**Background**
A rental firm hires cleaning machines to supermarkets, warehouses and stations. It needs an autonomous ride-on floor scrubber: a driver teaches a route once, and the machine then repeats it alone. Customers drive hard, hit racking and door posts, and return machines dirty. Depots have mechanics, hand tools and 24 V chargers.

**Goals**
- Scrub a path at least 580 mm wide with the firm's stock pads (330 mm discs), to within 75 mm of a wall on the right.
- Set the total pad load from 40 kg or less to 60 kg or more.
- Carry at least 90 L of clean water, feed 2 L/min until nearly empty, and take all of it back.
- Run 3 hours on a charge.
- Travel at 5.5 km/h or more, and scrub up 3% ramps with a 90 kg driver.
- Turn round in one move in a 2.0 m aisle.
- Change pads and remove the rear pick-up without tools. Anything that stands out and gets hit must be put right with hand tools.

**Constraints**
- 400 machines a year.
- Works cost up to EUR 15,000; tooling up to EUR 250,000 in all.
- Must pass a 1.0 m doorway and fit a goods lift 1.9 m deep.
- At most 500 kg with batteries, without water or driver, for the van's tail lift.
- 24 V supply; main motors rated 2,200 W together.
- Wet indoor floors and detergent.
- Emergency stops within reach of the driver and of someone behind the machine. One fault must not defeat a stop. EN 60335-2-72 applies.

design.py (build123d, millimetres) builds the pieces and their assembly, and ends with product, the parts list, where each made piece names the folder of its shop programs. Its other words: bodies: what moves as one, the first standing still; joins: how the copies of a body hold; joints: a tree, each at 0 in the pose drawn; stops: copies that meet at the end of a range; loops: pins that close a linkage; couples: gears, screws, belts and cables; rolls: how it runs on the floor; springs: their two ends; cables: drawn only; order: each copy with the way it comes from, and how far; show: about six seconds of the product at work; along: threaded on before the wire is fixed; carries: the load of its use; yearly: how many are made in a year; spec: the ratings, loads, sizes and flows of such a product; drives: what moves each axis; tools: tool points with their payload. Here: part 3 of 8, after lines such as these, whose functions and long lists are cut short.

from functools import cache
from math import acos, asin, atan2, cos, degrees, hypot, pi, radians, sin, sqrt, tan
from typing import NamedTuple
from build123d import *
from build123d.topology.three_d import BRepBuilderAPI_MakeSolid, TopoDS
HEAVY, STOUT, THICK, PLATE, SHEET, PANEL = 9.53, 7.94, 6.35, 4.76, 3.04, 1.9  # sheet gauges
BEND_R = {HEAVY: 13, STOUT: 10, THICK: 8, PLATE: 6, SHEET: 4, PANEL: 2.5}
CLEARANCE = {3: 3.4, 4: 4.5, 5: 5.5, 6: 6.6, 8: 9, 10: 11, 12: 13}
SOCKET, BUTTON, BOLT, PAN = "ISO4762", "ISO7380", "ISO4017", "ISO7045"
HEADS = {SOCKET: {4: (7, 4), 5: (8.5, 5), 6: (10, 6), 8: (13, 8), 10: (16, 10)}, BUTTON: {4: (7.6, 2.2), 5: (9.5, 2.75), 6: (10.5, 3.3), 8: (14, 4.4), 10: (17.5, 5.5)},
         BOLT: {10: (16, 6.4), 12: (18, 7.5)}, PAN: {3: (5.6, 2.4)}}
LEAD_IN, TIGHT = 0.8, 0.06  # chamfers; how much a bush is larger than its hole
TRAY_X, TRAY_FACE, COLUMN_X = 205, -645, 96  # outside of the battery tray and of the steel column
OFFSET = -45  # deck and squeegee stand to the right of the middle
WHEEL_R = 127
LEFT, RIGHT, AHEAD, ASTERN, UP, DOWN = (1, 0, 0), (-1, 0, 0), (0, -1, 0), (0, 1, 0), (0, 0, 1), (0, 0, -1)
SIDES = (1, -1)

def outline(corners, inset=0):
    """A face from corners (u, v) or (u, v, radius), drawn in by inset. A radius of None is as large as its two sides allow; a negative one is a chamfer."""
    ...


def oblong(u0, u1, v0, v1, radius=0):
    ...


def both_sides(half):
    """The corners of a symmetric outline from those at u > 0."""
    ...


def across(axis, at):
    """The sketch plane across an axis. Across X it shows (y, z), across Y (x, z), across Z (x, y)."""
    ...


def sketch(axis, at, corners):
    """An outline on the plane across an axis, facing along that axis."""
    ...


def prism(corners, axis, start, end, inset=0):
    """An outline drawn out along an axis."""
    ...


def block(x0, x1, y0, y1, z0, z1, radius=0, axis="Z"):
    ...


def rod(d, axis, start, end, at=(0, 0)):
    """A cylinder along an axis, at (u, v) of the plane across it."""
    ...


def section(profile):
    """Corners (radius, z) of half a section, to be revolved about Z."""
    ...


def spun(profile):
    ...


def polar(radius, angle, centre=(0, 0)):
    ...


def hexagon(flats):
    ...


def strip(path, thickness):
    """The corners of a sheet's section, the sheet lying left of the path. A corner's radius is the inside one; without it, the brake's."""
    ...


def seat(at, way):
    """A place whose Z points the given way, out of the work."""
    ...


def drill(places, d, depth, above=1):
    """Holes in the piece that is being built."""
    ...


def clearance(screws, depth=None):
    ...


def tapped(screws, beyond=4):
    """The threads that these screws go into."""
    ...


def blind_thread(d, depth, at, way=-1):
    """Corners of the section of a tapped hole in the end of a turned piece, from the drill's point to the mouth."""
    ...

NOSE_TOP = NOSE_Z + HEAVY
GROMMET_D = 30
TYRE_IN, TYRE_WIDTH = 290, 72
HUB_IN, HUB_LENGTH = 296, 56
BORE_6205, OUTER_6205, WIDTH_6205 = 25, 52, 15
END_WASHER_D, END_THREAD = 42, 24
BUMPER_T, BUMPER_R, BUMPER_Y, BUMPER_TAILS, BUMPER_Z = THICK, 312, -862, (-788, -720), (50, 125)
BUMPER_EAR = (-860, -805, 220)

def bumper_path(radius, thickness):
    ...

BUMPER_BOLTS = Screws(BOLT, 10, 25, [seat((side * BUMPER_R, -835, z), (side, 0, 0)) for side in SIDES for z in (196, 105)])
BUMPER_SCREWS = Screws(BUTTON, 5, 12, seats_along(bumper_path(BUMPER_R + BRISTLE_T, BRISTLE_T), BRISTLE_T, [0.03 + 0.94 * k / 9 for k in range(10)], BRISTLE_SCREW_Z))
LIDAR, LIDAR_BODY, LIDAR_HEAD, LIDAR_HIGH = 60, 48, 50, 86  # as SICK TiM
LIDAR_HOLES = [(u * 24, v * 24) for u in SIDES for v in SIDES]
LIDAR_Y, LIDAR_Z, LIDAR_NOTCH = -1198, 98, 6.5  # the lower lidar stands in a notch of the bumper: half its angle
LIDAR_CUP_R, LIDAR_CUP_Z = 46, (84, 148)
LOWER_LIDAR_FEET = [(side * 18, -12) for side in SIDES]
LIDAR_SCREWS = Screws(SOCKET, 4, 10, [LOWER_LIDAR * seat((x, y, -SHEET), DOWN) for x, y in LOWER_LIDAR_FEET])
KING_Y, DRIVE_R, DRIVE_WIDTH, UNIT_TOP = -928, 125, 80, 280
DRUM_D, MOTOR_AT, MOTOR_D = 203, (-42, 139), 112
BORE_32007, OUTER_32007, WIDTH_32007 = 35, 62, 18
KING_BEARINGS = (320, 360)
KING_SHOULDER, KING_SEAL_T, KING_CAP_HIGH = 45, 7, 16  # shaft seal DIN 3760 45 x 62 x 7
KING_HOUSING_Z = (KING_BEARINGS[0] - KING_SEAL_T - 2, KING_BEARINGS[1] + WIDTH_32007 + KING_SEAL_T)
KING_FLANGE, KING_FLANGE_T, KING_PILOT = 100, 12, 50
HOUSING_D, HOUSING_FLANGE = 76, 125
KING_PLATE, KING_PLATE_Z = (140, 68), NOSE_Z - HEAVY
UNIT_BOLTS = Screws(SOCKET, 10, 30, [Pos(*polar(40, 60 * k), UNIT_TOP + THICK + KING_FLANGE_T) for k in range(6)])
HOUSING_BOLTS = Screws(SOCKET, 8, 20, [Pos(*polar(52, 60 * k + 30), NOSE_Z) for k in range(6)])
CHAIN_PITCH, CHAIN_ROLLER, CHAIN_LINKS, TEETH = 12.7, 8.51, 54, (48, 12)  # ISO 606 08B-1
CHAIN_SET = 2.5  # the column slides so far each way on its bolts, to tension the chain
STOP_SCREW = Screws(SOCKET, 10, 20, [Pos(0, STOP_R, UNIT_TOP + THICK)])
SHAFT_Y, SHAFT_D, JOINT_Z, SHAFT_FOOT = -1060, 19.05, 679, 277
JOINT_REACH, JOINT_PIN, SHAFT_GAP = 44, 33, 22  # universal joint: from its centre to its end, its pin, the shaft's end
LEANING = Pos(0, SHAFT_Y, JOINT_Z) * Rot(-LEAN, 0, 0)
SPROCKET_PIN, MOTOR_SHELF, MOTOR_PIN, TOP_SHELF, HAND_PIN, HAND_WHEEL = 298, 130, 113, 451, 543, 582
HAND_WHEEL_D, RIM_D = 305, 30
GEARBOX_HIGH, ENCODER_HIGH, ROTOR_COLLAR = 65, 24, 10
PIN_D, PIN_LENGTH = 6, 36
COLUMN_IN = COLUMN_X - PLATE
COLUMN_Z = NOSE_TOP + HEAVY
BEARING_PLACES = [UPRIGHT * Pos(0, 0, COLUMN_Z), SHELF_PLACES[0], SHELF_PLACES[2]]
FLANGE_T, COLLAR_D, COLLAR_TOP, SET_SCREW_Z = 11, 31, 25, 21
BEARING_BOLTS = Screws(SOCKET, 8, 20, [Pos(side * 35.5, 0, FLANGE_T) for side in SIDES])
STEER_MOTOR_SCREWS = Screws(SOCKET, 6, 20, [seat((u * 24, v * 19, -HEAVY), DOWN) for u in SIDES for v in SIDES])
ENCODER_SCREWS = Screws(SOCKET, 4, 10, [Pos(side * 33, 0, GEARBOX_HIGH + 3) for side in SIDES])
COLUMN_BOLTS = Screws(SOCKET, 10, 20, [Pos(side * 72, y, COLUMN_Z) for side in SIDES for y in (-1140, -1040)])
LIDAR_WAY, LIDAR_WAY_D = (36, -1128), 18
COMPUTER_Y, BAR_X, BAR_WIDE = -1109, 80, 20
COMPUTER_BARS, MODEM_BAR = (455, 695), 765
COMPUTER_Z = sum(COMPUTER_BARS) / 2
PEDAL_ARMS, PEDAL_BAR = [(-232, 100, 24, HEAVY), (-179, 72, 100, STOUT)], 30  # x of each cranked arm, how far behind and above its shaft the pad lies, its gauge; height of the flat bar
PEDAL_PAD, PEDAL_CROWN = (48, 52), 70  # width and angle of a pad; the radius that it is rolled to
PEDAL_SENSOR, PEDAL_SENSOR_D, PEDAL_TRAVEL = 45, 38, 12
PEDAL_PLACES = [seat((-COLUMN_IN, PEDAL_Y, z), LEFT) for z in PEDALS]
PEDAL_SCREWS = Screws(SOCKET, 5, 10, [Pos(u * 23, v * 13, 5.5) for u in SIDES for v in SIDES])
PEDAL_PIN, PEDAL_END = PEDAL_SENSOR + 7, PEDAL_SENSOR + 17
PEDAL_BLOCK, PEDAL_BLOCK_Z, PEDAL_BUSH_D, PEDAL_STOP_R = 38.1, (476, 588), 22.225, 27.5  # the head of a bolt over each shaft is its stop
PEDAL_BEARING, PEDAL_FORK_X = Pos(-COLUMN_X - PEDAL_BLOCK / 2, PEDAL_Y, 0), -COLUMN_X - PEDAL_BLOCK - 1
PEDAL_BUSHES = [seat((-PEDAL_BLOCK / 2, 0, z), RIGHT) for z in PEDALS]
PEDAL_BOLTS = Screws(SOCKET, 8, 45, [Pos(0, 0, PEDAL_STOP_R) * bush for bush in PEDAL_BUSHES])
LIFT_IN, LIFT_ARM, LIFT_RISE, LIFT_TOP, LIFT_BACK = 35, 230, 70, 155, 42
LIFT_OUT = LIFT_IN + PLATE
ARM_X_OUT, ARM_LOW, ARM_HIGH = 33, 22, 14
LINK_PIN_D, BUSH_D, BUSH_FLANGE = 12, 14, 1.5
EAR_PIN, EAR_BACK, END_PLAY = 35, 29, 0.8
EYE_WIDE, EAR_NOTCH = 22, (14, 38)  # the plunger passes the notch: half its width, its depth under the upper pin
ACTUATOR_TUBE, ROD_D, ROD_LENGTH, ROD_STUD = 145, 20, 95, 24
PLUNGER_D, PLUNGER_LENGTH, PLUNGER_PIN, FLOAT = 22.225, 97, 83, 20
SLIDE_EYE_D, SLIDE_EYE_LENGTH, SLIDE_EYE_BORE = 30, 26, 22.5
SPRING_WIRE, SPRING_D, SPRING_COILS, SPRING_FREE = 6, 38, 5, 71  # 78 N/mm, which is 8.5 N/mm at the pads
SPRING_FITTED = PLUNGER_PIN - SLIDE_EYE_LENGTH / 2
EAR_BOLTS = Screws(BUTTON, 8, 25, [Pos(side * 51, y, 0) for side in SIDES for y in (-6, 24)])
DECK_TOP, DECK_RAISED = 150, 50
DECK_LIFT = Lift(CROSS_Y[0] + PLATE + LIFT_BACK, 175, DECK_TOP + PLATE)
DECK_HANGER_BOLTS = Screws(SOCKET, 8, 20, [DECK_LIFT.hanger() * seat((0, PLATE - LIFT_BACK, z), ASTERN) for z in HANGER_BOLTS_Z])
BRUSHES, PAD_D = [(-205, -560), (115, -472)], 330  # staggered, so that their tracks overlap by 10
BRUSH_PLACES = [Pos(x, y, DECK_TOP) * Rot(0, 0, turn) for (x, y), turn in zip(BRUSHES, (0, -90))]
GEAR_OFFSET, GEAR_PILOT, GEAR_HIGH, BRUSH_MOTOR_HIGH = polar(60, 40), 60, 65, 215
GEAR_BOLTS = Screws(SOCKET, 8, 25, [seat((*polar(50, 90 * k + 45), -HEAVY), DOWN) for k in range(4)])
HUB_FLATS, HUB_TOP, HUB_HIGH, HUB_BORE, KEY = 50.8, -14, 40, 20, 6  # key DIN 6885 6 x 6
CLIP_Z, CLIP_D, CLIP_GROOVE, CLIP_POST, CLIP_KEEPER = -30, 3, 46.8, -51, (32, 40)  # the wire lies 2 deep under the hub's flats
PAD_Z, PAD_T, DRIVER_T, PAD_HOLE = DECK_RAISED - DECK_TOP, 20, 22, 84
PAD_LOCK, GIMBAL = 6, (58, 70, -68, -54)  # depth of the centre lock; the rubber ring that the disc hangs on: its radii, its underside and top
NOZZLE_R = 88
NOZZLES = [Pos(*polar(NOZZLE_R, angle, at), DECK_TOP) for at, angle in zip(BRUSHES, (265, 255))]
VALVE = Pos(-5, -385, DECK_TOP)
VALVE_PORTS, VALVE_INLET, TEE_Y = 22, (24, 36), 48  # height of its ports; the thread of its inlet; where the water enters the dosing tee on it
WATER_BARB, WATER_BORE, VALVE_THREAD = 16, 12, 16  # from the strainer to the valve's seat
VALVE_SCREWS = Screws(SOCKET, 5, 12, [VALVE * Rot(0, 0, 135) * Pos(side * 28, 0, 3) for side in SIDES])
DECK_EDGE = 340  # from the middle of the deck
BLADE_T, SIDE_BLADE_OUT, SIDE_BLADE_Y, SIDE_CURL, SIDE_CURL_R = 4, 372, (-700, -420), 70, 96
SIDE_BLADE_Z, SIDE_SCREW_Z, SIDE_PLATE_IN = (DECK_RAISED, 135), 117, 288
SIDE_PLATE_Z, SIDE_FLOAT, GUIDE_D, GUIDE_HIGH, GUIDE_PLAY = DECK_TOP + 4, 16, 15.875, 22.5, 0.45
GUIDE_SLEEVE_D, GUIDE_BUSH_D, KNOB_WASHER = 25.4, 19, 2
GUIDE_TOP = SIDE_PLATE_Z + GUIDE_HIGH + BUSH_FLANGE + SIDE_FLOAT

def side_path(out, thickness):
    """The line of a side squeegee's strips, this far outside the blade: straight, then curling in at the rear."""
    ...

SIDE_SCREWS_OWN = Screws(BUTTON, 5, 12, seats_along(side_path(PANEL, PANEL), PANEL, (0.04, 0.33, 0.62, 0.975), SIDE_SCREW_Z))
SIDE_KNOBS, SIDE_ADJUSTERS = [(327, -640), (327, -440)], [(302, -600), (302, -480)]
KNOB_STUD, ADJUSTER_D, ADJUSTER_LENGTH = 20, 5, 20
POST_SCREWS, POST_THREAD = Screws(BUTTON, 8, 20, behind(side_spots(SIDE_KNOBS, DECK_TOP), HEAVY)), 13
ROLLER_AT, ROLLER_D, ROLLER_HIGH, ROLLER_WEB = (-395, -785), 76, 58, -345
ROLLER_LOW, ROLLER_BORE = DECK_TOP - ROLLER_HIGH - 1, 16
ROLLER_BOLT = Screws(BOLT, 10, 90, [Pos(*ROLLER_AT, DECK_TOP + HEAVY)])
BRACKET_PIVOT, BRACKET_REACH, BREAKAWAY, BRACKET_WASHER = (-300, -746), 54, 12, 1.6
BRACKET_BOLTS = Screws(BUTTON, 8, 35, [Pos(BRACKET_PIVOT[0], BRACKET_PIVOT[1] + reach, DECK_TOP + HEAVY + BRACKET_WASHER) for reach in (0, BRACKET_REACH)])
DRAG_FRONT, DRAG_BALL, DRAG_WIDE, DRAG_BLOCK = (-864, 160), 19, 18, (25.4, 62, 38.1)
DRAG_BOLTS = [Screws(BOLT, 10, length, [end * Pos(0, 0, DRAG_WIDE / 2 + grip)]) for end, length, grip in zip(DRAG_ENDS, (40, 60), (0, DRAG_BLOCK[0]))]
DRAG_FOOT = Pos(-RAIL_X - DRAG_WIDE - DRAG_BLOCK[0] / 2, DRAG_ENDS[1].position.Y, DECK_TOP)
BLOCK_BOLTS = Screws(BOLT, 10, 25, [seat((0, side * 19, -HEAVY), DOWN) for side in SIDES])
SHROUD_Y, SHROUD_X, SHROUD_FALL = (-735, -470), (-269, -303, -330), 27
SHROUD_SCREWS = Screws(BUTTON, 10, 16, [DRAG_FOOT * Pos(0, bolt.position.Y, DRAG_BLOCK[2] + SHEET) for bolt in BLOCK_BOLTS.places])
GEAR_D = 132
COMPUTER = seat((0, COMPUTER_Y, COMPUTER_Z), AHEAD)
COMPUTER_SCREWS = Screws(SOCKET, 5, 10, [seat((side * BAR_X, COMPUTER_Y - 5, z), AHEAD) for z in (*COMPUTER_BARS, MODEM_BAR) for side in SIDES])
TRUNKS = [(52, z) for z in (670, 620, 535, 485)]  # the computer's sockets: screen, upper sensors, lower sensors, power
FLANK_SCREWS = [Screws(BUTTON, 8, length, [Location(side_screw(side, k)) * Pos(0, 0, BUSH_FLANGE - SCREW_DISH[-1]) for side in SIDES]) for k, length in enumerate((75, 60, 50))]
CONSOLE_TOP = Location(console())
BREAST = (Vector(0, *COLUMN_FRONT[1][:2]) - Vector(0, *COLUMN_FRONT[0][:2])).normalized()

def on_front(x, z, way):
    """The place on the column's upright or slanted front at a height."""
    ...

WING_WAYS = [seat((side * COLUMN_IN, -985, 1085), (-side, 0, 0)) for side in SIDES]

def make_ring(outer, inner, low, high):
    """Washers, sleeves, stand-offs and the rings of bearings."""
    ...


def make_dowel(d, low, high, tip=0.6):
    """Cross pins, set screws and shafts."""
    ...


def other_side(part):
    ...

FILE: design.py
def make_end_washer():
    with BuildPart() as washer:
        Cylinder(END_WASHER_D / 2, PLATE, align=(Align.CENTER, Align.CENTER, Align.MIN))
        Hole(CLEARANCE[12] / 2)
    return washer.part


def make_wheel_spacer():
    return make_ring(31.75, 25.4, WIDTH_6205, HUB_LENGTH - WIDTH_6205)


def make_rear_rim():
    inside, outside, bore = TYRE_IN - HUB_IN, TYRE_IN - HUB_IN + TYRE_WIDTH, OUTER_6205 / 2 - 0.04
    with BuildPart() as rim:
        revolve(section([(bore, 0), (35, 0), (35, 20), (90, 20), (92, inside + 2), (100, inside + 2), (100, outside - 2), (92, outside - 2), (90, 28), (37, 28), (35, HUB_LENGTH),
                         (bore, HUB_LENGTH), (bore, HUB_LENGTH - WIDTH_6205), (bore - 3, HUB_LENGTH - WIDTH_6205), (bore - 3, WIDTH_6205), (bore, WIDTH_6205)]), Axis.Z)
        with PolarLocations(0, 6):
            add(prism([(33, 4), (94, inside + 6), (94, 34), (33, HUB_LENGTH - 4)], "Y", -4, 4))
    return rim.part


def make_rear_tyre():
    inside, outside = TYRE_IN - HUB_IN, TYRE_IN - HUB_IN + TYRE_WIDTH
    with BuildPart() as tyre:
        revolve(section([(100, inside, -1), (WHEEL_R, inside, 11), (WHEEL_R, outside, 11), (100, outside, -1)]), Axis.Z)
        for at in (0.36, 0.64):
            revolve(section(oblong(WHEEL_R - 2, WHEEL_R + 1, inside + at * TYRE_WIDTH - 1.5, inside + at * TYRE_WIDTH + 1.5)), Axis.Z, mode=Mode.SUBTRACT)
    return tyre.part


def make_bumper():
    (front, rear, ear), (low, top) = BUMPER_EAR, BUMPER_Z
    ahead = [(-1300, low), (-1300, top), (front, top), (front, ear, 12), (rear, ear, 12)]
    with BuildPart() as bumper:
        extrude(sketch("Z", low, strip(bumper_path(BUMPER_R, BUMPER_T), BUMPER_T)), ear - low)
        add(prism([*ahead, (rear, 160, 10), (BUMPER_TAILS[1], 160, 10), (BUMPER_TAILS[1], low)], "X", -400, 400), mode=Mode.INTERSECT)
        extrude(sketch("X", -400, oblong(rear, -700, top, ear)), 400, mode=Mode.SUBTRACT)
        extrude(sketch("Z", LIDAR_Z - SHEET, both_sides([(0, BUMPER_Y), polar(2 * BUMPER_R, LIDAR_NOTCH - 90, (0, BUMPER_Y))])), top, mode=Mode.SUBTRACT)
        clearance(BUMPER_BOLTS)
        tapped(BUMPER_SCREWS)
    return bumper.part


def make_lidar_guard():
    """A rolled cup, welded on the bumper. The lidar looks out over its rim."""
    (low, top), inner = LIDAR_CUP_Z, LIDAR_CUP_R - SHEET
    rear = BUMPER_Y - sqrt(BUMPER_R ** 2 - inner ** 2)
    with BuildPart() as guard:
        with BuildSketch(Plane.XY.offset(low)):
            with BuildLine():
                for side in SIDES:
                    Line((side * inner, rear), (side * LIDAR_CUP_R, rear))
                for radius in (inner, LIDAR_CUP_R):
                    ThreePointArc((-radius, LIDAR_Y), (0, LIDAR_Y - radius), (radius, LIDAR_Y))
                    for side in SIDES:
                        Line((side * radius, LIDAR_Y), (side * radius, rear))
            make_face()
        extrude(amount=top - low)
    return guard.part


def make_lidar_shelf():
    """The cup's floor. Its tongue lies in the bumper's notch, and water runs off on both sides of it."""
    inner, tongue, face = LIDAR_CUP_R - SHEET, LIDAR / 2 + 2, BUMPER_Y - BUMPER_R
    with BuildPart() as shelf:
        extrude(sketch("Z", LIDAR_Z - SHEET, both_sides([(tongue, face + BUMPER_T, 2), (tongue, face - 4, 2), (inner, face - 4), (inner, LIDAR_Y - inner, inner)])), SHEET)
        clearance(LIDAR_SCREWS)
    return shelf.part


def make_lidar():
    with BuildPart() as lidar:
        extrude(sketch("Z", 0, oblong(-LIDAR / 2, LIDAR / 2, -LIDAR / 2, LIDAR / 2, 4)), LIDAR_BODY)
        revolve(section([(0, LIDAR_BODY), (LIDAR_HEAD / 2 - 4, LIDAR_BODY), (LIDAR_HEAD / 2 - 1, LIDAR_HIGH - 7), (LIDAR_HEAD / 2, LIDAR_HIGH - 7), (LIDAR_HEAD / 2, LIDAR_HIGH, -1.5), (0, LIDAR_HIGH)]), Axis.Z)
        drill([Pos(u, v, LIDAR_BODY) for u, v in LIDAR_HOLES], 4, 10)
        drill([seat((x, y, 0), DOWN) for x, y in LOWER_LIDAR_FEET], 4, 10)
    return lidar.part


# ---------------------------------------------------------------- steered wheel
def make_wheel_unit():
    """Fork, gearbox and motor. The wheel runs on the drum, and the motor lies through it."""
    axle = (0, DRIVE_R)
    with BuildPart() as unit:
        add(rod(110, "Z", UNIT_TOP - 18, UNIT_TOP))
        extrude(sketch("Y", -42, [(-20, 256), (46, 256, 5), (46, 150), (90, 150), (90, 246, 24), (56, 272, 10), (-20, 272)]), 84)
        add(seat((0, *axle), LEFT) * spun([(0, -30), (DRUM_D / 2, -30), (DRUM_D / 2, 44), (95, 46), (95, 92, -9), (62, 92), (58, 106, -3), (0, 106)]))
        add(rod(MOTOR_D, "X", -122, -30, MOTOR_AT))
        add(block(-112, -62, MOTOR_AT[0] - 22, MOTOR_AT[0] + 22, MOTOR_AT[1], MOTOR_AT[1] + 76, 5))
        drill([Pos(0, 0, UNIT_TOP)], KING_PILOT, 5)
        tapped(UNIT_BOLTS, 3)
    return unit.part


def make_brake_cap():
    with BuildPart() as cap:
        revolve(section([(0, 0), (MOTOR_D / 2 + 2, 0), (MOTOR_D / 2 + 2, 8), (MOTOR_D / 2 - 1, 9), (MOTOR_D / 2 - 1, 34, 14), (20, 38), (0, 38)]), Axis.Z)
        with PolarLocations(38, 6), Locations((0, 0, 38)):
            Box(18, 5, 8, mode=Mode.SUBTRACT)
    return cap.part


def make_drive_tyre():
    with BuildPart() as tyre:
        revolve(section([(DRUM_D / 2 + 0.05, -DRIVE_WIDTH / 2), (DRIVE_R, -DRIVE_WIDTH / 2, 9), (DRIVE_R, DRIVE_WIDTH / 2, 9), (DRUM_D / 2 + 0.05, DRIVE_WIDTH / 2)]), Axis.Z)
    return tyre.part


def make_king_pin():
    low, pilot, journal = UNIT_TOP + THICK, KING_PILOT / 2 - 0.04, BORE_32007 / 2 + 0.01  # m6
    shoulder, end = KING_SHOULDER / 2, KING_BEARINGS[1] + WIDTH_32007 - 0.3
    with BuildPart() as pin:
        revolve(section([(0, low - 10), (pilot - LEAD_IN, low - 10), (pilot, low - 10 + LEAD_IN), (pilot, low), (KING_FLANGE / 2, low), (KING_FLANGE / 2, low + KING_FLANGE_T - LEAD_IN),
                         (KING_FLANGE / 2 - LEAD_IN, low + KING_FLANGE_T), (shoulder, low + KING_FLANGE_T, 2), (shoulder, KING_BEARINGS[0] - LEAD_IN), (shoulder - LEAD_IN, KING_BEARINGS[0]),
                         (journal, KING_BEARINGS[0]), (journal, end - LEAD_IN),
                         (journal - LEAD_IN, end), *blind_thread(12, END_THREAD, end)[::-1]]), Axis.Z)
        clearance(UNIT_BOLTS, KING_FLANGE_T)
    return pin.part


def make_king_housing():
    (low, top), bore = KING_HOUSING_Z, OUTER_32007 / 2 - 0.015  # N7
    with BuildPart() as housing:
        revolve(section([(bore + LEAD_IN, low), (HOUSING_FLANGE / 2 - LEAD_IN, low), (HOUSING_FLANGE / 2, low + LEAD_IN), (HOUSING_FLANGE / 2, KING_PLATE_Z),
                         (HOUSING_D / 2, KING_PLATE_Z), (HOUSING_D / 2, top - LEAD_IN), (HOUSING_D / 2 - LEAD_IN, top), (bore + LEAD_IN, top), (bore, top - LEAD_IN), (bore, KING_BEARINGS[1]),
                         (bore - 3, KING_BEARINGS[1]), (bore - 3, KING_BEARINGS[0] + WIDTH_32007), (bore, KING_BEARINGS[0] + WIDTH_32007), (bore, low + LEAD_IN)]), Axis.Z)
        tapped(HOUSING_BOLTS, 6)
    return housing.part


def make_king_seal():
    """Its lip runs on the king pin's shoulder."""
    lip, outer = KING_SHOULDER / 2 - 0.2, OUTER_32007 / 2 + 0.1
    with BuildPart() as seal:
        revolve(section([(lip + 0.6, 0), (outer - 0.5, 0), (outer, 0.5), (outer, KING_SEAL_T), (outer - 2, KING_SEAL_T), (outer - 2, 2), (lip + 2.5, 2), (lip + 2.5, 6), (lip + 1, 6), (lip, 4.5)]), Axis.Z)
    return seal.part


def make_king_cap():
    """Pressed into the top of the housing up to its bead, over a fill of grease."""
    outer, low = OUTER_32007 / 2 + 0.1, 1 - KING_SEAL_T
    with BuildPart() as cap:
        revolve(section([(outer - 1, low), (outer - 0.5, low), (outer, low + 1), (outer, 0), (outer + 2, 0), (outer + 2, 2), (outer, 2), (outer, low + KING_CAP_HIGH, -3), (0, low + KING_CAP_HIGH),
                         (0, low + KING_CAP_HIGH - 1), (outer - 1, low + KING_CAP_HIGH - 1, -2.4)]), Axis.Z)
    return cap.part


def pitch_radius(teeth):
    return CHAIN_PITCH / 2 / sin(pi / teeth)


def sprocket_outline(teeth, flank):
    """A gap for a roller every pitch, one of them on the Y axis."""
    radius, root, tip = pitch_radius(teeth), CHAIN_ROLLER / 2 + 0.1, 3
    deep = root / sin(radians(flank))
    half = (deep + tip) * tan(radians(flank))
    gap = [(Vector(radius + tip, -half), 0), (Vector(radius - deep, 0), root), (Vector(radius + tip, half), 0)]
    return [(*tuple(p.rotate(Axis.Z, 90 + 360 * k / teeth))[:2], r) for k in range(teeth) for p, r in gap]


def make_large_sprocket():
    with BuildPart() as sprocket:
        extrude(sketch("Z", UNIT_TOP, sprocket_outline(TEETH[0], 22)), THICK)
        drill([Pos(0, 0, UNIT_TOP + THICK)], KING_PILOT + 0.2, THICK)
        clearance(UNIT_BOLTS)
        clearance(STOP_SCREW)
    return sprocket.part


def cross_hole(z):
    return [seat((PIN_LENGTH / 2, 0, z), LEFT)]


def make_small_sprocket():
    with BuildPart() as sprocket:
        extrude(sketch("Z", UNIT_TOP, sprocket_outline(TEETH[1], 27)), THICK)
        add(rod(PIN_LENGTH, "Z", UNIT_TOP + THICK, SPROCKET_PIN + 9))
        drill([Pos(0, 0, SPROCKET_PIN + 9)], SHAFT_D + 0.04, 30)
        drill(cross_hole(SPROCKET_PIN), PIN_D, PIN_LENGTH + 1)
    return sprocket.part


def make_chain():
    large, small, apart = *(pitch_radius(n) for n in TEETH), KING_Y - SHAFT_Y
    wrap = degrees(acos((large - small) / apart))
    rear = [Vector(*polar(large, 90 - 360 * k / TEETH[0])) for k in range(int((180 - wrap) * TEETH[0] / 360) + 1)]
    front = [Vector(*polar(small, 360 * k / TEETH[1] - 90, (0, -apart))) for k in range(round(wrap * TEETH[1] / 360) + 1)]
    free = CHAIN_LINKS // 2 + 2 - len(rear) - len(front)
    half = rear + [rear[-1] + (front[-1] - rear[-1]) * (k / free) for k in range(1, free)] + front[::-1]
    rollers = [(p.X, p.Y) for p in half] + [(-p.X, p.Y) for p in half[-2:0:-1]]
    with BuildPart() as chain:
        for low in (-6.9, 3.9):
            extrude(Pos(0, 0, low) * (outline(rollers, -5.2) - outline(rollers, 5.2)), 3, dir=UP)
        with Locations(*rollers):
            Cylinder(CHAIN_ROLLER / 2, 7.8)
    return chain.part


# ---------------------------------------------------------------- column
def make_column_foot():
    with BuildPart() as foot:
        extrude(sketch("Z", NOSE_TOP, oblong(-COLUMN_X, COLUMN_X, -1162, -1022, 2)), HEAVY)
        drill([BEARING_PLACES[0]], SHAFT_D + 5, HEAVY)
        drill([Pos(*LIDAR_WAY, COLUMN_Z)], LIDAR_WAY_D, HEAVY)
        tapped(BEARING_BOLTS.on(BEARING_PLACES[:1]))
        with BuildSketch(*COLUMN_BOLTS.places):
            SlotCenterToCenter(2 * CHAIN_SET, CLEARANCE[COLUMN_BOLTS.d], rotation=90)
        extrude(amount=-HEAVY, mode=Mode.SUBTRACT)
    return foot.part


def make_column_side():
    """Both sides have the holes for the pedals."""
    top = [tuple((CONSOLE_TOP * Pos(0, v, -0.5)).position)[1:] for v in (208, 24)]
    nose = [tuple((on_front(0, z, BREAST) * Pos(0, 0, -0.5)).position)[1:] for z in (1034, 1005)]
    shape = [(-1158, COLUMN_Z), (-1025, COLUMN_Z), (-1020, 600, None), (-979, 812, None), (-880, 1076, None), (*top[0], 4), (*top[1], 10), (-1112, 1116, 60),
             (*nose[0], 3), (*nose[1], 3), (-1078, nose[1][1], 8), (-1078, 950, 30), (-1130, 890, 40), (-1158, 720, 60)]
    with BuildPart() as side:
        extrude(sketch("X", -COLUMN_X, shape), PLATE)
        drill(PEDAL_PLACES, SHAFT_D + 2, PLATE)
        drill(WING_WAYS, GROMMET_D, PLATE)
        tapped(PEDAL_SCREWS.on(PEDAL_PLACES))
        tapped(PEDAL_BOLTS.on([PEDAL_BEARING]))
        for screws in FLANK_SCREWS:
            clearance(screws)
    return side.part


def make_shelf():
    """Carries a flange bearing or the steering motor; the loom passes its notch."""
    with BuildPart() as shelf:
        extrude(sketch("Z", -HEAVY, [(-COLUMN_IN, -44), (54, -44, 3), (54, 8, 8), (85, 8, 8), (85, -44, 3), (COLUMN_IN, -44), (COLUMN_IN, 29), (-COLUMN_IN, 29)]), HEAVY)
        Hole(PIN_LENGTH / 2 + 1)
        tapped(BEARING_BOLTS)
        clearance(STEER_MOTOR_SCREWS)
    return shelf.part


def make_cross_bar():
    with BuildPart() as bar:
        extrude(sketch("Z", -PLATE, oblong(-COLUMN_IN, COLUMN_IN, -BAR_WIDE / 2, BAR_WIDE / 2)), PLATE)
        drill([Pos(side * BAR_X, 0, 0) for side in SIDES], 5, PLATE)
    return bar.part


def make_flange_bearing():
    with BuildPart() as housing:
        extrude(sketch("Z", 0, [(58, 0, 10), (0, 31, 27), (-58, 0, 10), (0, -31, 27)]), FLANGE_T)
        revolve(section([(0, 0), (26, 0), (26, 17, -2), (0, 17)]), Axis.Z)
        Hole(COLLAR_D / 2 + 0.02)
        clearance(BEARING_BOLTS)
    return housing.part


def set_screw_place(d, z):
    return seat((0, -d / 2 - 6, z), AHEAD)


def make_bearing_collar():
    with BuildPart() as collar:
        add(make_ring(COLLAR_D, SHAFT_D + 0.02, 1, COLLAR_TOP))
        drill([set_screw_place(SHAFT_D, SET_SCREW_Z)], 5, 8)
    return collar.part


def make_shaft(d, start, end, pins=()):
    with BuildPart() as shaft:
        add(make_dowel(d, start, end, LEAD_IN))
        for z in pins:
            drill(cross_hole(z), PIN_D, PIN_LENGTH)
    return shaft.part


def make_lower_shaft():
    return make_shaft(SHAFT_D, SHAFT_FOOT, JOINT_Z - SHAFT_GAP, (SPROCKET_PIN, JOINT_Z - JOINT_PIN))


def make_upper_shaft():
    return make_shaft(SHAFT_D, SHAFT_GAP, HAND_PIN + 20, (JOINT_PIN, MOTOR_PIN, HAND_PIN))


def make_yoke(turn):
    """Half of the universal joint, its hub up; the cross turns in its ears."""
    with BuildPart() as yoke:
        add(rod(PIN_LENGTH, "Z", -8, JOINT_REACH))
        add(Rot(0, 0, turn) * prism(both_sides([(7.5, -8, 7), (7.5, 12), (20, 17), (20, JOINT_REACH)]), "X", -20, 20), mode=Mode.INTERSECT)
        add(Rot(0, 0, turn) * block(-12, 12, -20, 20, -9, 17), mode=Mode.SUBTRACT)
        add(Rot(0, 0, turn) * rod(8.04, "X", -20, 20), mode=Mode.SUBTRACT)
        drill([Pos(0, 0, JOINT_REACH)], SHAFT_D + 0.04, JOINT_REACH - SHAFT_GAP)
        drill(cross_hole(JOINT_PIN), PIN_D, PIN_LENGTH + 1)
    return yoke.part

def make_joint_cross():
    with BuildPart() as cross:
        Sphere(8)
        add([rod(8, "X", -17, 17), rod(8, "Y", -17, 17)])
    return cross.part


def make_steering_motor():
    with BuildPart() as motor:
        extrude(sketch("Z", 0, [(-45, 32, 12), (-45, -50, 20), (-30, -96, 26), (30, -96, 26), (45, -50, 20), (45, 32, 12)]), GEARBOX_HIGH)
        add(Pos(0, -63, GEARBOX_HIGH) * spun([(0, 0), (31, 0), (31, 92), (29, 93), (29, 108, -4), (0, 108)]))
        drill([Pos(0, 0, GEARBOX_HIGH)], PIN_LENGTH + 0.1, GEARBOX_HIGH)
        tapped(STEER_MOTOR_SCREWS, 2)
        tapped(ENCODER_SCREWS, 2)
    return motor.part


def make_steering_quill():
    with BuildPart() as quill:
        add(make_ring(PIN_LENGTH, SHAFT_D + 0.04, MOTOR_PIN - MOTOR_SHELF - 8, GEARBOX_HIGH - 1))
        drill(cross_hole(MOTOR_PIN - MOTOR_SHELF), PIN_D, PIN_LENGTH + 1)
    return quill.part


def make_encoder():
    with BuildPart() as encoder:
        extrude(sketch("Z", GEARBOX_HIGH, oblong(-40, 40, -9, 9, 8)), 3)
        add(rod(54, "Z", GEARBOX_HIGH, GEARBOX_HIGH + ENCODER_HIGH))
        drill([Pos(0, 0, GEARBOX_HIGH + ENCODER_HIGH)], COLLAR_D + 0.04, ENCODER_HIGH)
        clearance(ENCODER_SCREWS)
    return encoder.part


def rotor_screw_place():
    return Rot(0, 0, 180) * set_screw_place(SHAFT_D, GEARBOX_HIGH + ENCODER_HIGH + ROTOR_COLLAR / 2)


def make_encoder_rotor():
    with BuildPart() as rotor:
        add(make_ring(COLLAR_D, SHAFT_D + 0.04, GEARBOX_HIGH + 1, GEARBOX_HIGH + ENCODER_HIGH + ROTOR_COLLAR))
        drill([rotor_screw_place()], 5, 8)
    return rotor.part


def make_hand_wheel():
    ring = (HAND_WHEEL_D - RIM_D) / 2
    with BuildPart() as wheel:
        with Locations((0, 0, HAND_WHEEL)):
            Torus(ring, RIM_D / 2)
        revolve(section([(0, HAND_PIN - 10), (PIN_LENGTH / 2, HAND_PIN - 10), (PIN_LENGTH / 2, HAND_PIN + 7), (46, HAND_PIN + 9, 4), (56, HAND_PIN + 34, 12), (0, HAND_PIN + 40)]), Axis.Z)
        for angle in (90, 195, 345):
            add(Rot(0, 0, angle) * Solid.make_loft([across("X", x) * Pos(0, z) * Wire.make_ellipse(wide, high) for x, z, wide, high in
                                                    ((30, HAND_PIN + 22, 34, 10), (82, HAND_PIN + 27, 21, 8), (ring, HAND_WHEEL - 1, 19, 8))]))
        drill([seat((0, 0, HAND_PIN - 10), DOWN)], SHAFT_D + 0.04, 30)
        drill(cross_hole(HAND_PIN), PIN_D, PIN_LENGTH + 1)
    return wheel.part


def console_height():
    """How far along the leaning shaft the console's top lies."""
    return (LEANING.inverse() * CONSOLE_TOP).position.Z


def make_bellows():
    low, high = console_height() + PANEL, HAND_PIN - 12
    folds = [(35 - 7 * (k % 2) - k, low + (high - low) * k / 6) for k in range(7)]
    with BuildPart() as bellows:
        revolve(section([(24, low - 5), (30, low - 5), (30, low - PANEL), (27, low - PANEL), (27, low), *folds, (11, high), (11, high - 2), (25, high - 2),
                         *((r - 3, z) for r, z in folds[-2:0:-1]), (24, low + 2)]), Axis.Z)
    return bellows.part


def make_pedal_sensor():
    with BuildPart() as sensor:
        extrude(sketch("Z", 0, oblong(-29, 29, -20, 20, 6)), 5.5)
        add(rod(PEDAL_SENSOR_D, "Z", 0, PEDAL_SENSOR))
        Hole(COLLAR_D / 2 + 0.05)
        clearance(PEDAL_SCREWS)
    return sensor.part


def make_pedal_rotor():
    with BuildPart() as rotor:
        add(make_ring(COLLAR_D, SHAFT_D + 0.04, 1, PEDAL_END))
        drill(cross_hole(PEDAL_PIN), PIN_D, PIN_LENGTH)
    return rotor.part


def make_pedal_block():
    """Carries both shafts in bronze bushes, so that the sensors only read them."""
    with BuildPart() as bearing:
        extrude(sketch("Z", PEDAL_BLOCK_Z[0], oblong(-PEDAL_BLOCK / 2, PEDAL_BLOCK / 2, -PEDAL_BLOCK / 2, PEDAL_BLOCK / 2)), PEDAL_BLOCK_Z[1] - PEDAL_BLOCK_Z[0])
        drill(PEDAL_BUSHES, PEDAL_BUSH_D, PEDAL_BLOCK)
        clearance(PEDAL_BOLTS)
    return bearing.part


def make_pedal_stop():
    """A fork on the shaft. The bolt's head stands between its prongs, and ends the travel both ways."""
    head = HEADS[SOCKET][PEDAL_BOLTS.d][0] / 2
    gap, tip = head + PEDAL_STOP_R * sin(radians(PEDAL_TRAVEL / 2)), -PEDAL_STOP_R - 5.5
    with BuildPart() as fork:
        extrude(sketch("X", -THICK, both_sides([(15, 16, 14), (22, -12, 10), (22, tip, 4), (gap, tip, 1), (gap, head + 2.5 - PEDAL_STOP_R, 3)])), THICK)
        add(rod(SHAFT_D + 0.3, "X", -THICK, 0), mode=Mode.SUBTRACT)
    return fork.part


def make_pedal_shaft():
    return make_shaft(SHAFT_D, PEDAL_FORK_X - THICK + COLUMN_IN, PEDAL_END, [PEDAL_PIN])


def pedal_arm(k, lower, upper):
    """A flat bar on edge: it leaves the end of its shaft sideways, and is cranked to the rear. lower, upper: its two edges, from the crank to the pad."""
    x, reach, rise, gauge = PEDAL_ARMS[k]
    half, crank = PEDAL_BAR / 2, BEND_R[gauge] + gauge
    with BuildPart() as arm:
        extrude(sketch("Z", -PEDAL_BAR, strip([(x, 2 * reach), (x, -gauge / 2), (PEDAL_FORK_X - THICK, -gauge / 2)], gauge)), 2 * PEDAL_BAR + rise)
        add(prism([(-gauge, -half), (crank, -half), *lower, *upper[::-1], (crank, half), (-gauge, half)], "X", x, 0), mode=Mode.INTERSECT)
        add(block(x, 0, reach - 22, reach + 22, rise - 8, rise + PEDAL_BAR) - rod(2 * PEDAL_CROWN, "X", x, 0, (reach, rise - PEDAL_CROWN)), mode=Mode.SUBTRACT)
    return arm.part


def make_accelerator_arm():
    _, reach, rise, _ = PEDAL_ARMS[0]
    return pedal_arm(0, [(66, -21, 24), (reach + 16, rise - 14, 8), (reach + 16, rise + 2)], [(56, 9, 12), (reach - 16, rise - 8, 4), (reach - 16, rise + 2)])


def make_brake_arm():
    _, reach, rise, _ = PEDAL_ARMS[1]
    return pedal_arm(1, [(54, -11, 24), (reach + 14, rise + 2)], [(34, 17, 8), (reach - 12, rise + 2)])


def make_pedal():
    """The pad, crowned along the foot."""
    width, angle = PEDAL_PAD
    with BuildPart() as pad:
        with BuildSketch(Plane.XZ.rotated((-angle / 2, 0, 0))), Locations((0, PEDAL_CROWN + SHEET / 2)):
            Rectangle(width, SHEET)
        revolve(axis=Axis.X, revolution_arc=angle)
    return pad.part


def make_computer():
    with BuildPart() as computer:
        for z in COMPUTER_BARS:
            extrude(sketch("Z", 0, oblong(-88, 88, z - COMPUTER_Z - 15, z - COMPUTER_Z + 15, 8)), 5)
        extrude(sketch("Z", 0, oblong(-72, 72, -133, 133, 6)), 32)
        with Locations((-22, 0, 40)), GridLocations(10, 0, 10, 1):
            Box(3, 256, 16)
        with Locations(*((x, z - COMPUTER_Z, 40) for x, z in TRUNKS)):
            Cylinder(15, 16)
        add(Pos(-22, -30, 48) * block(-35, 35, -35, 35, 0, 12, 5))
        drill([Pos(-22, -30, 60)], 64, 8)
        add(rod(26, "Z", 50, 59, (-22, -30)))
        clearance(COMPUTER_SCREWS.on([COMPUTER.inverse()]))
    return computer.part


def make_modem():
    with BuildPart() as modem:
        extrude(sketch("Z", 0, oblong(-88, 88, -12, 12, 6)), 5)
        extrude(sketch("Z", 0, oblong(-62, 42, -32, 32, 5)), 24)
        drill([Pos(side * BAR_X, 0, 5) for side in SIDES], CLEARANCE[5], 5)
    return modem.part


# ---------------------------------------------------------------- lifts
def pin_holes(heights):
    return [seat((LIFT_OUT, 0, z), LEFT) for z in heights]


def make_hanger():
    with BuildPart() as hanger:
        extrude(sketch("Z", -26, strip([(-LIFT_OUT, 16), (-LIFT_OUT, -LIFT_BACK), (LIFT_OUT, -LIFT_BACK), (LIFT_OUT, 16)], PLATE)), LIFT_TOP + 44)
        fillet(hanger.edges().filter_by(Axis.X).group_by(Axis.Y)[-1], 14)
        drill(pin_holes((0, LIFT_RISE, LIFT_TOP)), LINK_PIN_D + 0.2, 2 * LIFT_OUT)
        clearance(DECK_HANGER_BOLTS.on([DECK_LIFT.hanger().inverse()]))
    return hanger.part


def make_ears():
    with BuildPart() as ears:
        extrude(sketch("Z", 0, strip([(LIFT_OUT, -16), (LIFT_OUT, EAR_BACK), (-LIFT_OUT, EAR_BACK), (-LIFT_OUT, -16)], PLATE)), EAR_PIN + LIFT_RISE + 16)
        fillet(ears.edges().filter_by(Axis.X).group_by(Axis.Y)[0].group_by(Axis.Z)[-1], 14)
        extrude(sketch("Y", 0, oblong(-EAR_NOTCH[0], EAR_NOTCH[0], EAR_PIN + LIFT_RISE - EAR_NOTCH[1], 200, 8)), 2 * EAR_BACK, mode=Mode.SUBTRACT)
        drill(pin_holes((EAR_PIN, EAR_PIN + LIFT_RISE)), LINK_PIN_D + 0.2, 2 * LIFT_OUT)
    return ears.part


def make_ear_foot():
    """The deck's ears are welded on it."""
    with BuildPart() as foot:
        extrude(sketch("Z", -PLATE, oblong(-62, 62, -19, 35, 10)), PLATE)
        clearance(EAR_BOLTS)
    return foot.part


def make_lift_arm():
    with BuildPart() as arm:
        extrude(sketch("Y", -15, strip([(-ARM_X_OUT, ARM_HIGH), (-ARM_X_OUT, -ARM_LOW), (ARM_X_OUT, -ARM_LOW), (ARM_X_OUT, ARM_HIGH)], SHEET)), LIFT_ARM + 30)
        fillet(arm.edges().filter_by(Axis.X).group_by(Axis.Z)[-1], 12)
        drill([seat((ARM_X_OUT, y, 0), LEFT) for y in (0, LIFT_ARM)], BUSH_D, 2 * ARM_X_OUT)
    return arm.part


def make_link_pin():
    """Its head bears on z = 0; the groove takes an E-clip DIN 6799 10."""
    r, groove = LINK_PIN_D / 2, -2 * LIFT_OUT - END_PLAY
    with BuildPart() as pin:
        revolve(section([(0, groove - 4.3), (r - LEAD_IN, groove - 4.3), (r, groove - 4.3 + LEAD_IN), (r, groove - 1.3), (5, groove - 1.3), (5, groove), (r, groove), (r, 0),
                         (8.5, 0), (8.5, 3.2), (8.5 - LEAD_IN, 4), (0, 4)]), Axis.Z)
    return pin.part


def make_eye_spacer():
    return make_ring(19, LINK_PIN_D + 0.3, EYE_WIDE / 2 + 0.2, LIFT_IN - 0.2)


def make_actuator():
    """Its rear eye is the origin, and the rod leaves along Y."""
    with BuildPart() as case:
        extrude(sketch("X", -EYE_WIDE / 2, [(-13, -13, 13), (20, -13), (20, 13), (-13, 13, 13)]), EYE_WIDE)
        extrude(sketch("Y", 18, oblong(-21, 21, -21, 59, 21)), 32)
        add([rod(34, "Y", 50, ACTUATOR_TUBE), rod(38, "Y", 50, 125, (0, 38))])
        add([rod(ROD_D + 0.1, "Y", 52, ACTUATOR_TUBE), rod(LINK_PIN_D + 0.1, "X", -20, 20)], mode=Mode.SUBTRACT)
    return case.part


def make_actuator_rod():
    """It ends in a stud M12."""
    with BuildPart() as ram:
        revolve(section([(0, -ROD_LENGTH), (ROD_D / 2, -ROD_LENGTH), (ROD_D / 2, 0), (6, 0), (6, ROD_STUD - 1), (5, ROD_STUD), (0, ROD_STUD)]), Axis.Z)
    return ram.part


def make_plunger():
    """The ears' upper pin passes its slot."""
    r, slot = PLUNGER_D / 2, LINK_PIN_D + 0.2
    with BuildPart() as plunger:
        revolve(section([*blind_thread(12, END_THREAD, 0, 1), (r - LEAD_IN, 0), (r, LEAD_IN), (r, PLUNGER_LENGTH - LEAD_IN), (r - LEAD_IN, PLUNGER_LENGTH), (0, PLUNGER_LENGTH)]), Axis.Z)
        with BuildSketch(Plane.YZ), Locations((0, PLUNGER_PIN - FLOAT / 2)):
            SlotOverall(FLOAT + LINK_PIN_D, slot, rotation=90)
        extrude(amount=r, both=True, mode=Mode.SUBTRACT)
    return plunger.part


def make_slide_eye():
    """Guides the plunger on the ears' pin. The deck's spring bears on its flange."""
    bore, body = SLIDE_EYE_BORE / 2, SLIDE_EYE_D / 2
    with BuildPart() as eye:
        revolve(section([(bore, 0), (SPRING_D / 2, 0), (SPRING_D / 2, 4), (body, 4), (body, SLIDE_EYE_LENGTH - LEAD_IN), (body - LEAD_IN, SLIDE_EYE_LENGTH), (bore, SLIDE_EYE_LENGTH)]), Axis.Z)
        drill([seat((body, 0, SLIDE_EYE_LENGTH / 2), LEFT)], LINK_PIN_D + 0.2, SLIDE_EYE_D)
    return eye.part


def make_deck_spring():
    return make_ring(SPRING_D, SPRING_D - 2 * SPRING_WIRE, 0, SPRING_FITTED)


# ---------------------------------------------------------------- scrub deck
def make_deck_plate():
    right, left, notch = OFFSET - DECK_EDGE, OFFSET + DECK_EDGE, LIFT_OUT + 7
    plan = [(right, -700, 15), (-326, -716, 15), (-322, -763, 14), (-278, -763, 14), (-274, -728, 15), (OFFSET - notch, -728, 15),
            (OFFSET - notch, -560, 15), (OFFSET + notch, -560, 15), (OFFSET + notch, -672, 15), (left, -672, 15),
            (left, -410, 30), (215, -305, 60), (20, -305, 60), (-110, -372, 100), (-300, -372, 60), (right, -410, 20)]
    with BuildPart() as plate:
        extrude(sketch("Z", DECK_TOP - HEAVY, plan), HEAVY)
        drill(BRUSH_PLACES, GEAR_PILOT + 0.6, HEAVY)
        drill(NOZZLES, 10, HEAVY)
        for screws in (GEAR_BOLTS.on(BRUSH_PLACES), EAR_BOLTS.on([DECK_LIFT.ears()]), BRACKET_BOLTS, POST_SCREWS, BLOCK_BOLTS.on([DRAG_FOOT])):
            clearance(screws)
        tapped(VALVE_SCREWS)
    return plate.part


def make_brush_motor():
    with BuildPart() as motor:
        add([rod(GEAR_D, "Z", 0, GEAR_HIGH - 20), rod(116, "Z", 0, GEAR_HIGH, GEAR_OFFSET), rod(GEAR_PILOT, "Z", -THICK, 0)])
        add(Pos(*GEAR_OFFSET, GEAR_HIGH) * spun([(0, 0), (54, 0), (54, 112), (56, 112), (56, BRUSH_MOTOR_HIGH - GEAR_HIGH - 6, -6), (22, BRUSH_MOTOR_HIGH - GEAR_HIGH - 6),
                                                 (20, BRUSH_MOTOR_HIGH - GEAR_HIGH), (0, BRUSH_MOTOR_HIGH - GEAR_HIGH)]))
        drill([seat((0, 0, -THICK), DOWN)], 26.1, 40)
        tapped(GEAR_BOLTS, 2)
    return motor.part


def make_brush_spindle():
    end = HUB_TOP - HUB_HIGH + 0.5
    with BuildPart() as spindle:
        revolve(section([*blind_thread(12, END_THREAD, end, 1), (HUB_BORE / 2 - LEAD_IN, end), (HUB_BORE / 2 - 0.01, end + LEAD_IN), (HUB_BORE / 2 - 0.01, HUB_TOP), (13, HUB_TOP), (13, 32), (0, 32)]), Axis.Z)
        add(block(7, HUB_BORE / 2 + 2.5, -KEY / 2 + 0.01, KEY / 2 - 0.01, end + 4, HUB_TOP - 4))
    return spindle.part


def make_brush_hub():
    low, corner = HUB_TOP - HUB_HIGH, HUB_FLATS / sqrt(3) + 0.2
    with BuildPart() as hub:
        revolve(section([(HUB_BORE / 2, low), (CLIP_GROOVE / 2, low), (corner, low + 7), (corner, CLIP_Z - 2), (CLIP_GROOVE / 2, CLIP_Z - 2), (CLIP_GROOVE / 2, CLIP_Z + 2), (corner, CLIP_Z + 2),
                         (corner, HUB_TOP), (HUB_BORE / 2 + LEAD_IN, HUB_TOP), (HUB_BORE / 2, HUB_TOP - LEAD_IN)]), Axis.Z)
        extrude(sketch("Z", low, hexagon(HUB_FLATS)), HUB_HIGH, mode=Mode.INTERSECT)
        extrude(sketch("Z", low, oblong(0, HUB_BORE / 2 + 2.8, -KEY / 2, KEY / 2)), HUB_HIGH, mode=Mode.SUBTRACT)
    return hub.part


def make_pad_driver():
    """The disc. Its gutter catches the water, and holes lead that to the pad."""
    low, rim, (_, seat_r, _, seat_top) = PAD_Z + PAD_T, PAD_D / 2 - 2, GIMBAL
    gutter = [(NOZZLE_R + 16, seat_top), (NOZZLE_R + 9, seat_top), (NOZZLE_R + 13, low + 8), (NOZZLE_R - 10, low + 8), (NOZZLE_R - 12, seat_top)]
    with BuildPart() as driver:
        revolve(section([(12, low - PAD_LOCK), (PAD_HOLE / 2, low - PAD_LOCK), (PAD_HOLE / 2 + 1.5, low - PAD_LOCK / 2), (PAD_HOLE / 2 + 1.5, low), (rim, low), (rim, low + DRIVER_T - 6, -3),
                         (130, low + DRIVER_T - 6), (128, low + DRIVER_T), (124, low + DRIVER_T), (124, low + DRIVER_T - 4), (NOZZLE_R + 19, low + DRIVER_T - 4), *gutter,
                         (seat_r, seat_top), (seat_r, low + 8), (12, low + 8)]), Axis.Z)
        with Locations((0, 0, low + DRIVER_T - 3)), PolarLocations(NOZZLE_R + 27, 16):
            Box(22, 3, 4)
        drill([Pos(*polar(NOZZLE_R + 6, 30 * k), low + 8) for k in range(12)], 10, 8)
    return driver.part


def make_pad_gimbal():
    """It lets the disc lie flat on a floor that is two degrees off the deck."""
    inner, outer, low, top = GIMBAL
    return make_ring(2 * outer, 2 * inner, low, top)


def make_pad_socket():
    """The hub's end washer presses on its floor. The clip's eye lies under the head of a post, and its legs are free to spread under the keeper."""
    (outer, _, low, _), top, floor = GIMBAL, CLIP_Z - CLIP_D / 2, HUB_TOP - HUB_HIGH - PLATE
    over = top + CLIP_D + 0.3
    with BuildPart() as socket:
        revolve(section([(12, low), (outer, low), (outer, top, -1), (23, top), (23, floor), (12, floor)]), Axis.Z)
        extrude(sketch("Z", HUB_TOP - HUB_HIGH, hexagon(HUB_FLATS + 0.4)), HUB_HIGH, mode=Mode.SUBTRACT)
        add(Pos(CLIP_POST, 0, 0) * spun([(0, top), (3.5, top), (3.5, over), (6.5, over), (6.5, over + 2.5, -1), (0, over + 2.5)]))
        extrude(sketch("X", CLIP_KEEPER[0], both_sides([(40, top - 1), (40, over + 2.5, 2)])), CLIP_KEEPER[1] - CLIP_KEEPER[0])
        extrude(sketch("X", CLIP_KEEPER[0], oblong(-36, 36, top, over)), CLIP_KEEPER[1] - CLIP_KEEPER[0], mode=Mode.SUBTRACT)
    return socket.part


def make_pad_clip():
    """Spring wire, whose two legs lie in the hub's groove and then cross. Their ends, pinched together with about 10 N, spread the legs clear of the hub."""
    half = (CLIP_GROOVE + CLIP_D) / 2
    legs = [[(x, side * y, CLIP_Z + rise * (x > 80)) for x, y in ((104, -16), (84, -16), (44, half), (-26, half), (CLIP_POST + 7, 5), (CLIP_POST - 5, 5))] for side, rise in ((1, 0), (-1, 6))]
    with BuildPart() as clip:
        with BuildLine() as wire:
            FilletPolyline(*legs[0], *legs[1][::-1], radius=4.9)
        with BuildSketch(Plane(legs[0][0], z_dir=LEFT)):
            Circle(CLIP_D / 2)
        sweep(path=wire.wire())
    return clip.part


def make_pad():
    with BuildPart() as pad:
        revolve(section(oblong(PAD_HOLE / 2, PAD_D / 2, PAD_Z, PAD_Z + PAD_T, -1)), Axis.Z)
    return pad.part


def make_nozzle():
    with BuildPart() as nozzle:
        revolve(section([(3, -16), (5, -16), (5, 0), (3, 0)]), Axis.Z)
        extrude(sketch("Z", 0, hexagon(15)), 6)
        revolve(section([(3, 6), (4.5, 6), (4.5, 18), (5.5, 18), (4, 26), (3, 26)]), Axis.Z)
        Hole(3)
    return nozzle.part


def make_water_valve():
    ports = (0, VALVE_PORTS)
    with BuildPart() as valve:
        extrude(Rot(0, 0, 135) * sketch("Z", 0, oblong(-35, 35, -9, 9, 5)), 3)
        extrude(sketch("Z", 0, oblong(-16, 16, -16, 16, 4)), 34)
        add([rod(32, "Z", 34, 70), rod(10, "X", -36, 36, ports), rod(VALVE_THREAD, "Y", 0, VALVE_INLET[1], ports), rod(22, "Y", 0, VALVE_INLET[0], ports)])
        add([rod(7, "X", -36, 36, ports), rod(WATER_BORE, "Y", -6, VALVE_INLET[1], ports)], mode=Mode.SUBTRACT)
        clearance(VALVE_SCREWS.on([VALVE.inverse()]))
    return valve.part


def make_dosing_tee():
    """Screwed on the valve's inlet. Water enters from the side through a light flap, and detergent from behind through a check valve."""
    (mouth, end), ports, branch = VALVE_INLET, (0, VALVE_PORTS), (TEE_Y, VALVE_PORTS)
    with BuildPart() as tee:
        add([rod(24, "Y", mouth, TEE_Y + 12, ports), rod(13, "Y", TEE_Y, TEE_Y + 24, ports), rod(6, "Y", TEE_Y, TEE_Y + 36, ports), rod(21, "X", 0, 22, branch), rod(WATER_BARB, "X", 0, 40, branch)])
        add([rod(VALVE_THREAD, "Y", mouth, end + 2, ports), rod(13, "Y", mouth, TEE_Y + 8, ports), rod(3, "Y", mouth, TEE_Y + 36, ports), rod(WATER_BORE, "X", 0, 40, branch)], mode=Mode.SUBTRACT)
    return tee.part


def make_side_plate():
    edge, top = side_path(-BLADE_T, 0), SIDE_PLATE_Z + PLATE
    with BuildPart() as plate:
        extrude(sketch("Z", SIDE_PLATE_Z, [*edge, (SIDE_PLATE_IN, -380, 20), (SIDE_PLATE_IN, SIDE_BLADE_Y[0], 8)]), PLATE)
        drill([Pos(x, y, top) for x, y in SIDE_KNOBS], GUIDE_SLEEVE_D + 0.2, PLATE)
        drill([Pos(x, y, top) for x, y in SIDE_ADJUSTERS], ADJUSTER_D, PLATE)
    return plate.part


def make_guide_sleeve():
    return make_ring(GUIDE_SLEEVE_D, GUIDE_BUSH_D, 0, GUIDE_HIGH)


def make_guide_post():
    """A screw holds it on the deck, and a star knob goes into its top."""
    r, high = GUIDE_D / 2, GUIDE_TOP - DECK_TOP
    with BuildPart() as post:
        revolve(section([*blind_thread(POST_SCREWS.d, POST_THREAD, 0, 1), (r - 0.3, 0), (r, 0.3), (r, high - LEAD_IN), (r - LEAD_IN, high), *blind_thread(POST_SCREWS.d, KNOB_STUD, high)[::-1]]), Axis.Z)
    return post.part


def make_drag_link():
    """Two rod ends on a turnbuckle, along Y from the front one."""
    with BuildPart() as link:
        add([rod(12, "Y", 12, LIFT_ARM - 12), *(rod(28, "X", -5.2, 5.2, (y, 0)) for y in (0, LIFT_ARM))])
        add([prism(hexagon(14), "Y", y - 16, y + 16) for y in (34, LIFT_ARM - 34)])
        with Locations((0, 0, 0), (0, LIFT_ARM, 0)):
            Sphere(DRAG_BALL / 2 + 0.03, rotation=(0, 90, 0), mode=Mode.SUBTRACT)
    return link.part


def make_drag_ball():
    with BuildPart() as ball:
        Sphere(DRAG_BALL / 2)
        Cylinder(7, DRAG_WIDE)
        Hole(5.05)
    return ball.part


def make_drag_block():
    width, length, high = DRAG_BLOCK
    with BuildPart() as lug:
        extrude(sketch("Y", -length / 2, oblong(-width / 2, width / 2, 0, high)), length)
        clearance(DRAG_BOLTS[1].on([DRAG_FOOT.inverse()]))
        drill(BLOCK_BOLTS.places, BLOCK_BOLTS.d, HEAVY + high)
    return lug.part


def make_deck_shroud():
    (front, rear), (inner, knee, hem), low = SHROUD_Y, SHROUD_X, DECK_TOP + DRAG_BLOCK[2]
    with BuildPart() as shroud:
        extrude(sketch("Y", front, strip([(hem, low - SHROUD_FALL), (knee, low, 10), (inner, low)], SHEET)), rear - front)
        fillet([e for e in shroud.edges() if e.length < SHEET + 0.01 and not hem < e.center().X < inner - 1], 16)
        add(rod(GEAR_D + 10, "Z", low, low + SHEET, BRUSHES[0]), mode=Mode.SUBTRACT)
        clearance(SHROUD_SCREWS)
    return shroud.part


def side_strip(out, thickness, low, high):
    return prism(strip(side_path(out, thickness), thickness), "Z", low, high)


def make_side_backing():
    with BuildPart() as backing:
        add(side_strip(-BLADE_T, PLATE, 2 * SIDE_SCREW_Z - SIDE_PLATE_Z, SIDE_PLATE_Z))
        tapped(SIDE_SCREWS_OWN)
    return backing.part


def make_side_blade():
    with BuildPart() as blade:
        add(side_strip(0, BLADE_T, *SIDE_BLADE_Z))
        clearance(SIDE_SCREWS_OWN)
    return blade.part


def make_right_side_blade():
    return other_side(make_side_blade())


def make_side_strap():
    with BuildPart() as strap:
        add(side_strip(PANEL, PANEL, SIDE_SCREW_Z - 18, SIDE_SCREW_Z + 18))
        clearance(SIDE_SCREWS_OWN)
    return strap.part


def make_star_knob():
    with BuildPart() as knob:
        revolve(section([(0, -KNOB_STUD), (4, -KNOB_STUD), (4, 0), (9, 0), (9, 14), (21, 20), (21, 30, -2.5), (6.5, 30.5), (6.5, 29), (5.5, 29), (5.5, 31.5, -1), (0, 31.5)]), Axis.Z)
        with PolarLocations(24, 5), Locations((0, 0, 25)):
            Cylinder(9, 22, mode=Mode.SUBTRACT)
    return knob.part


def make_adjuster():
    """Its tip stands on the deck. Screwed in, it lifts the side squeegee on its posts; a nut locks it."""
    neck = ADJUSTER_LENGTH
    with BuildPart() as screw:
        revolve(section([(0, 0), (ADJUSTER_D / 2, 0), (ADJUSTER_D / 2, neck), (5, neck), (5, neck + 7.5), (10, neck + 7.5, -0.7), (10, neck + 11.5, -0.7), (0, neck + 11.5)]), Axis.Z)
    return screw.part


def make_roller_bracket():
    (x, y), (pivot_x, pivot_y), hole = ROLLER_AT, BRACKET_PIVOT, CLEARANCE[BRACKET_BOLTS.d]
    plan = [(x - 18, y - 34, 16), (ROLLER_WEB + 7, y - 34, 6), (-328, pivot_y - 18, 10), (pivot_x + 22, pivot_y - 18, 10), (pivot_x + 22, -674, 8), (-327, -674, 8), (-329, -708, 10), (x - 18, y + 40, 20)]
    with BuildPart() as bracket:
        extrude(sketch("Z", DECK_TOP, plan), HEAVY)
        with BuildSketch(Plane.XY.offset(DECK_TOP)):
            SlotArc(Edge.make_circle(BRACKET_REACH, Plane((*BRACKET_PIVOT, 0)), 90, 90 + BREAKAWAY), hole + 1)
            with Locations(BRACKET_PIVOT):
                Circle(hole / 2)
        extrude(amount=HEAVY, mode=Mode.SUBTRACT)
        clearance(ROLLER_BOLT)
    return bracket.part


def make_roller_leg():
    """Welded under the bracket, it holds the lower end of the roller's bolt."""
    (x, y), low = ROLLER_AT, ROLLER_LOW - 1 - PLATE
    with BuildPart() as leg:
        extrude(sketch("Y", y - 28, strip([(x - 18, low), (ROLLER_WEB, low), (ROLLER_WEB, DECK_TOP)], PLATE)), 56)
        fillet(leg.edges().filter_by(Axis.Z).group_by(Axis.X)[0], 12)
        clearance(ROLLER_BOLT)
    return leg.part


def make_deck_roller_sleeve():
    """The bolt clamps it between the bracket and its leg."""
    return make_ring(15.875, 10.5, -1, ROLLER_HIGH + 1)
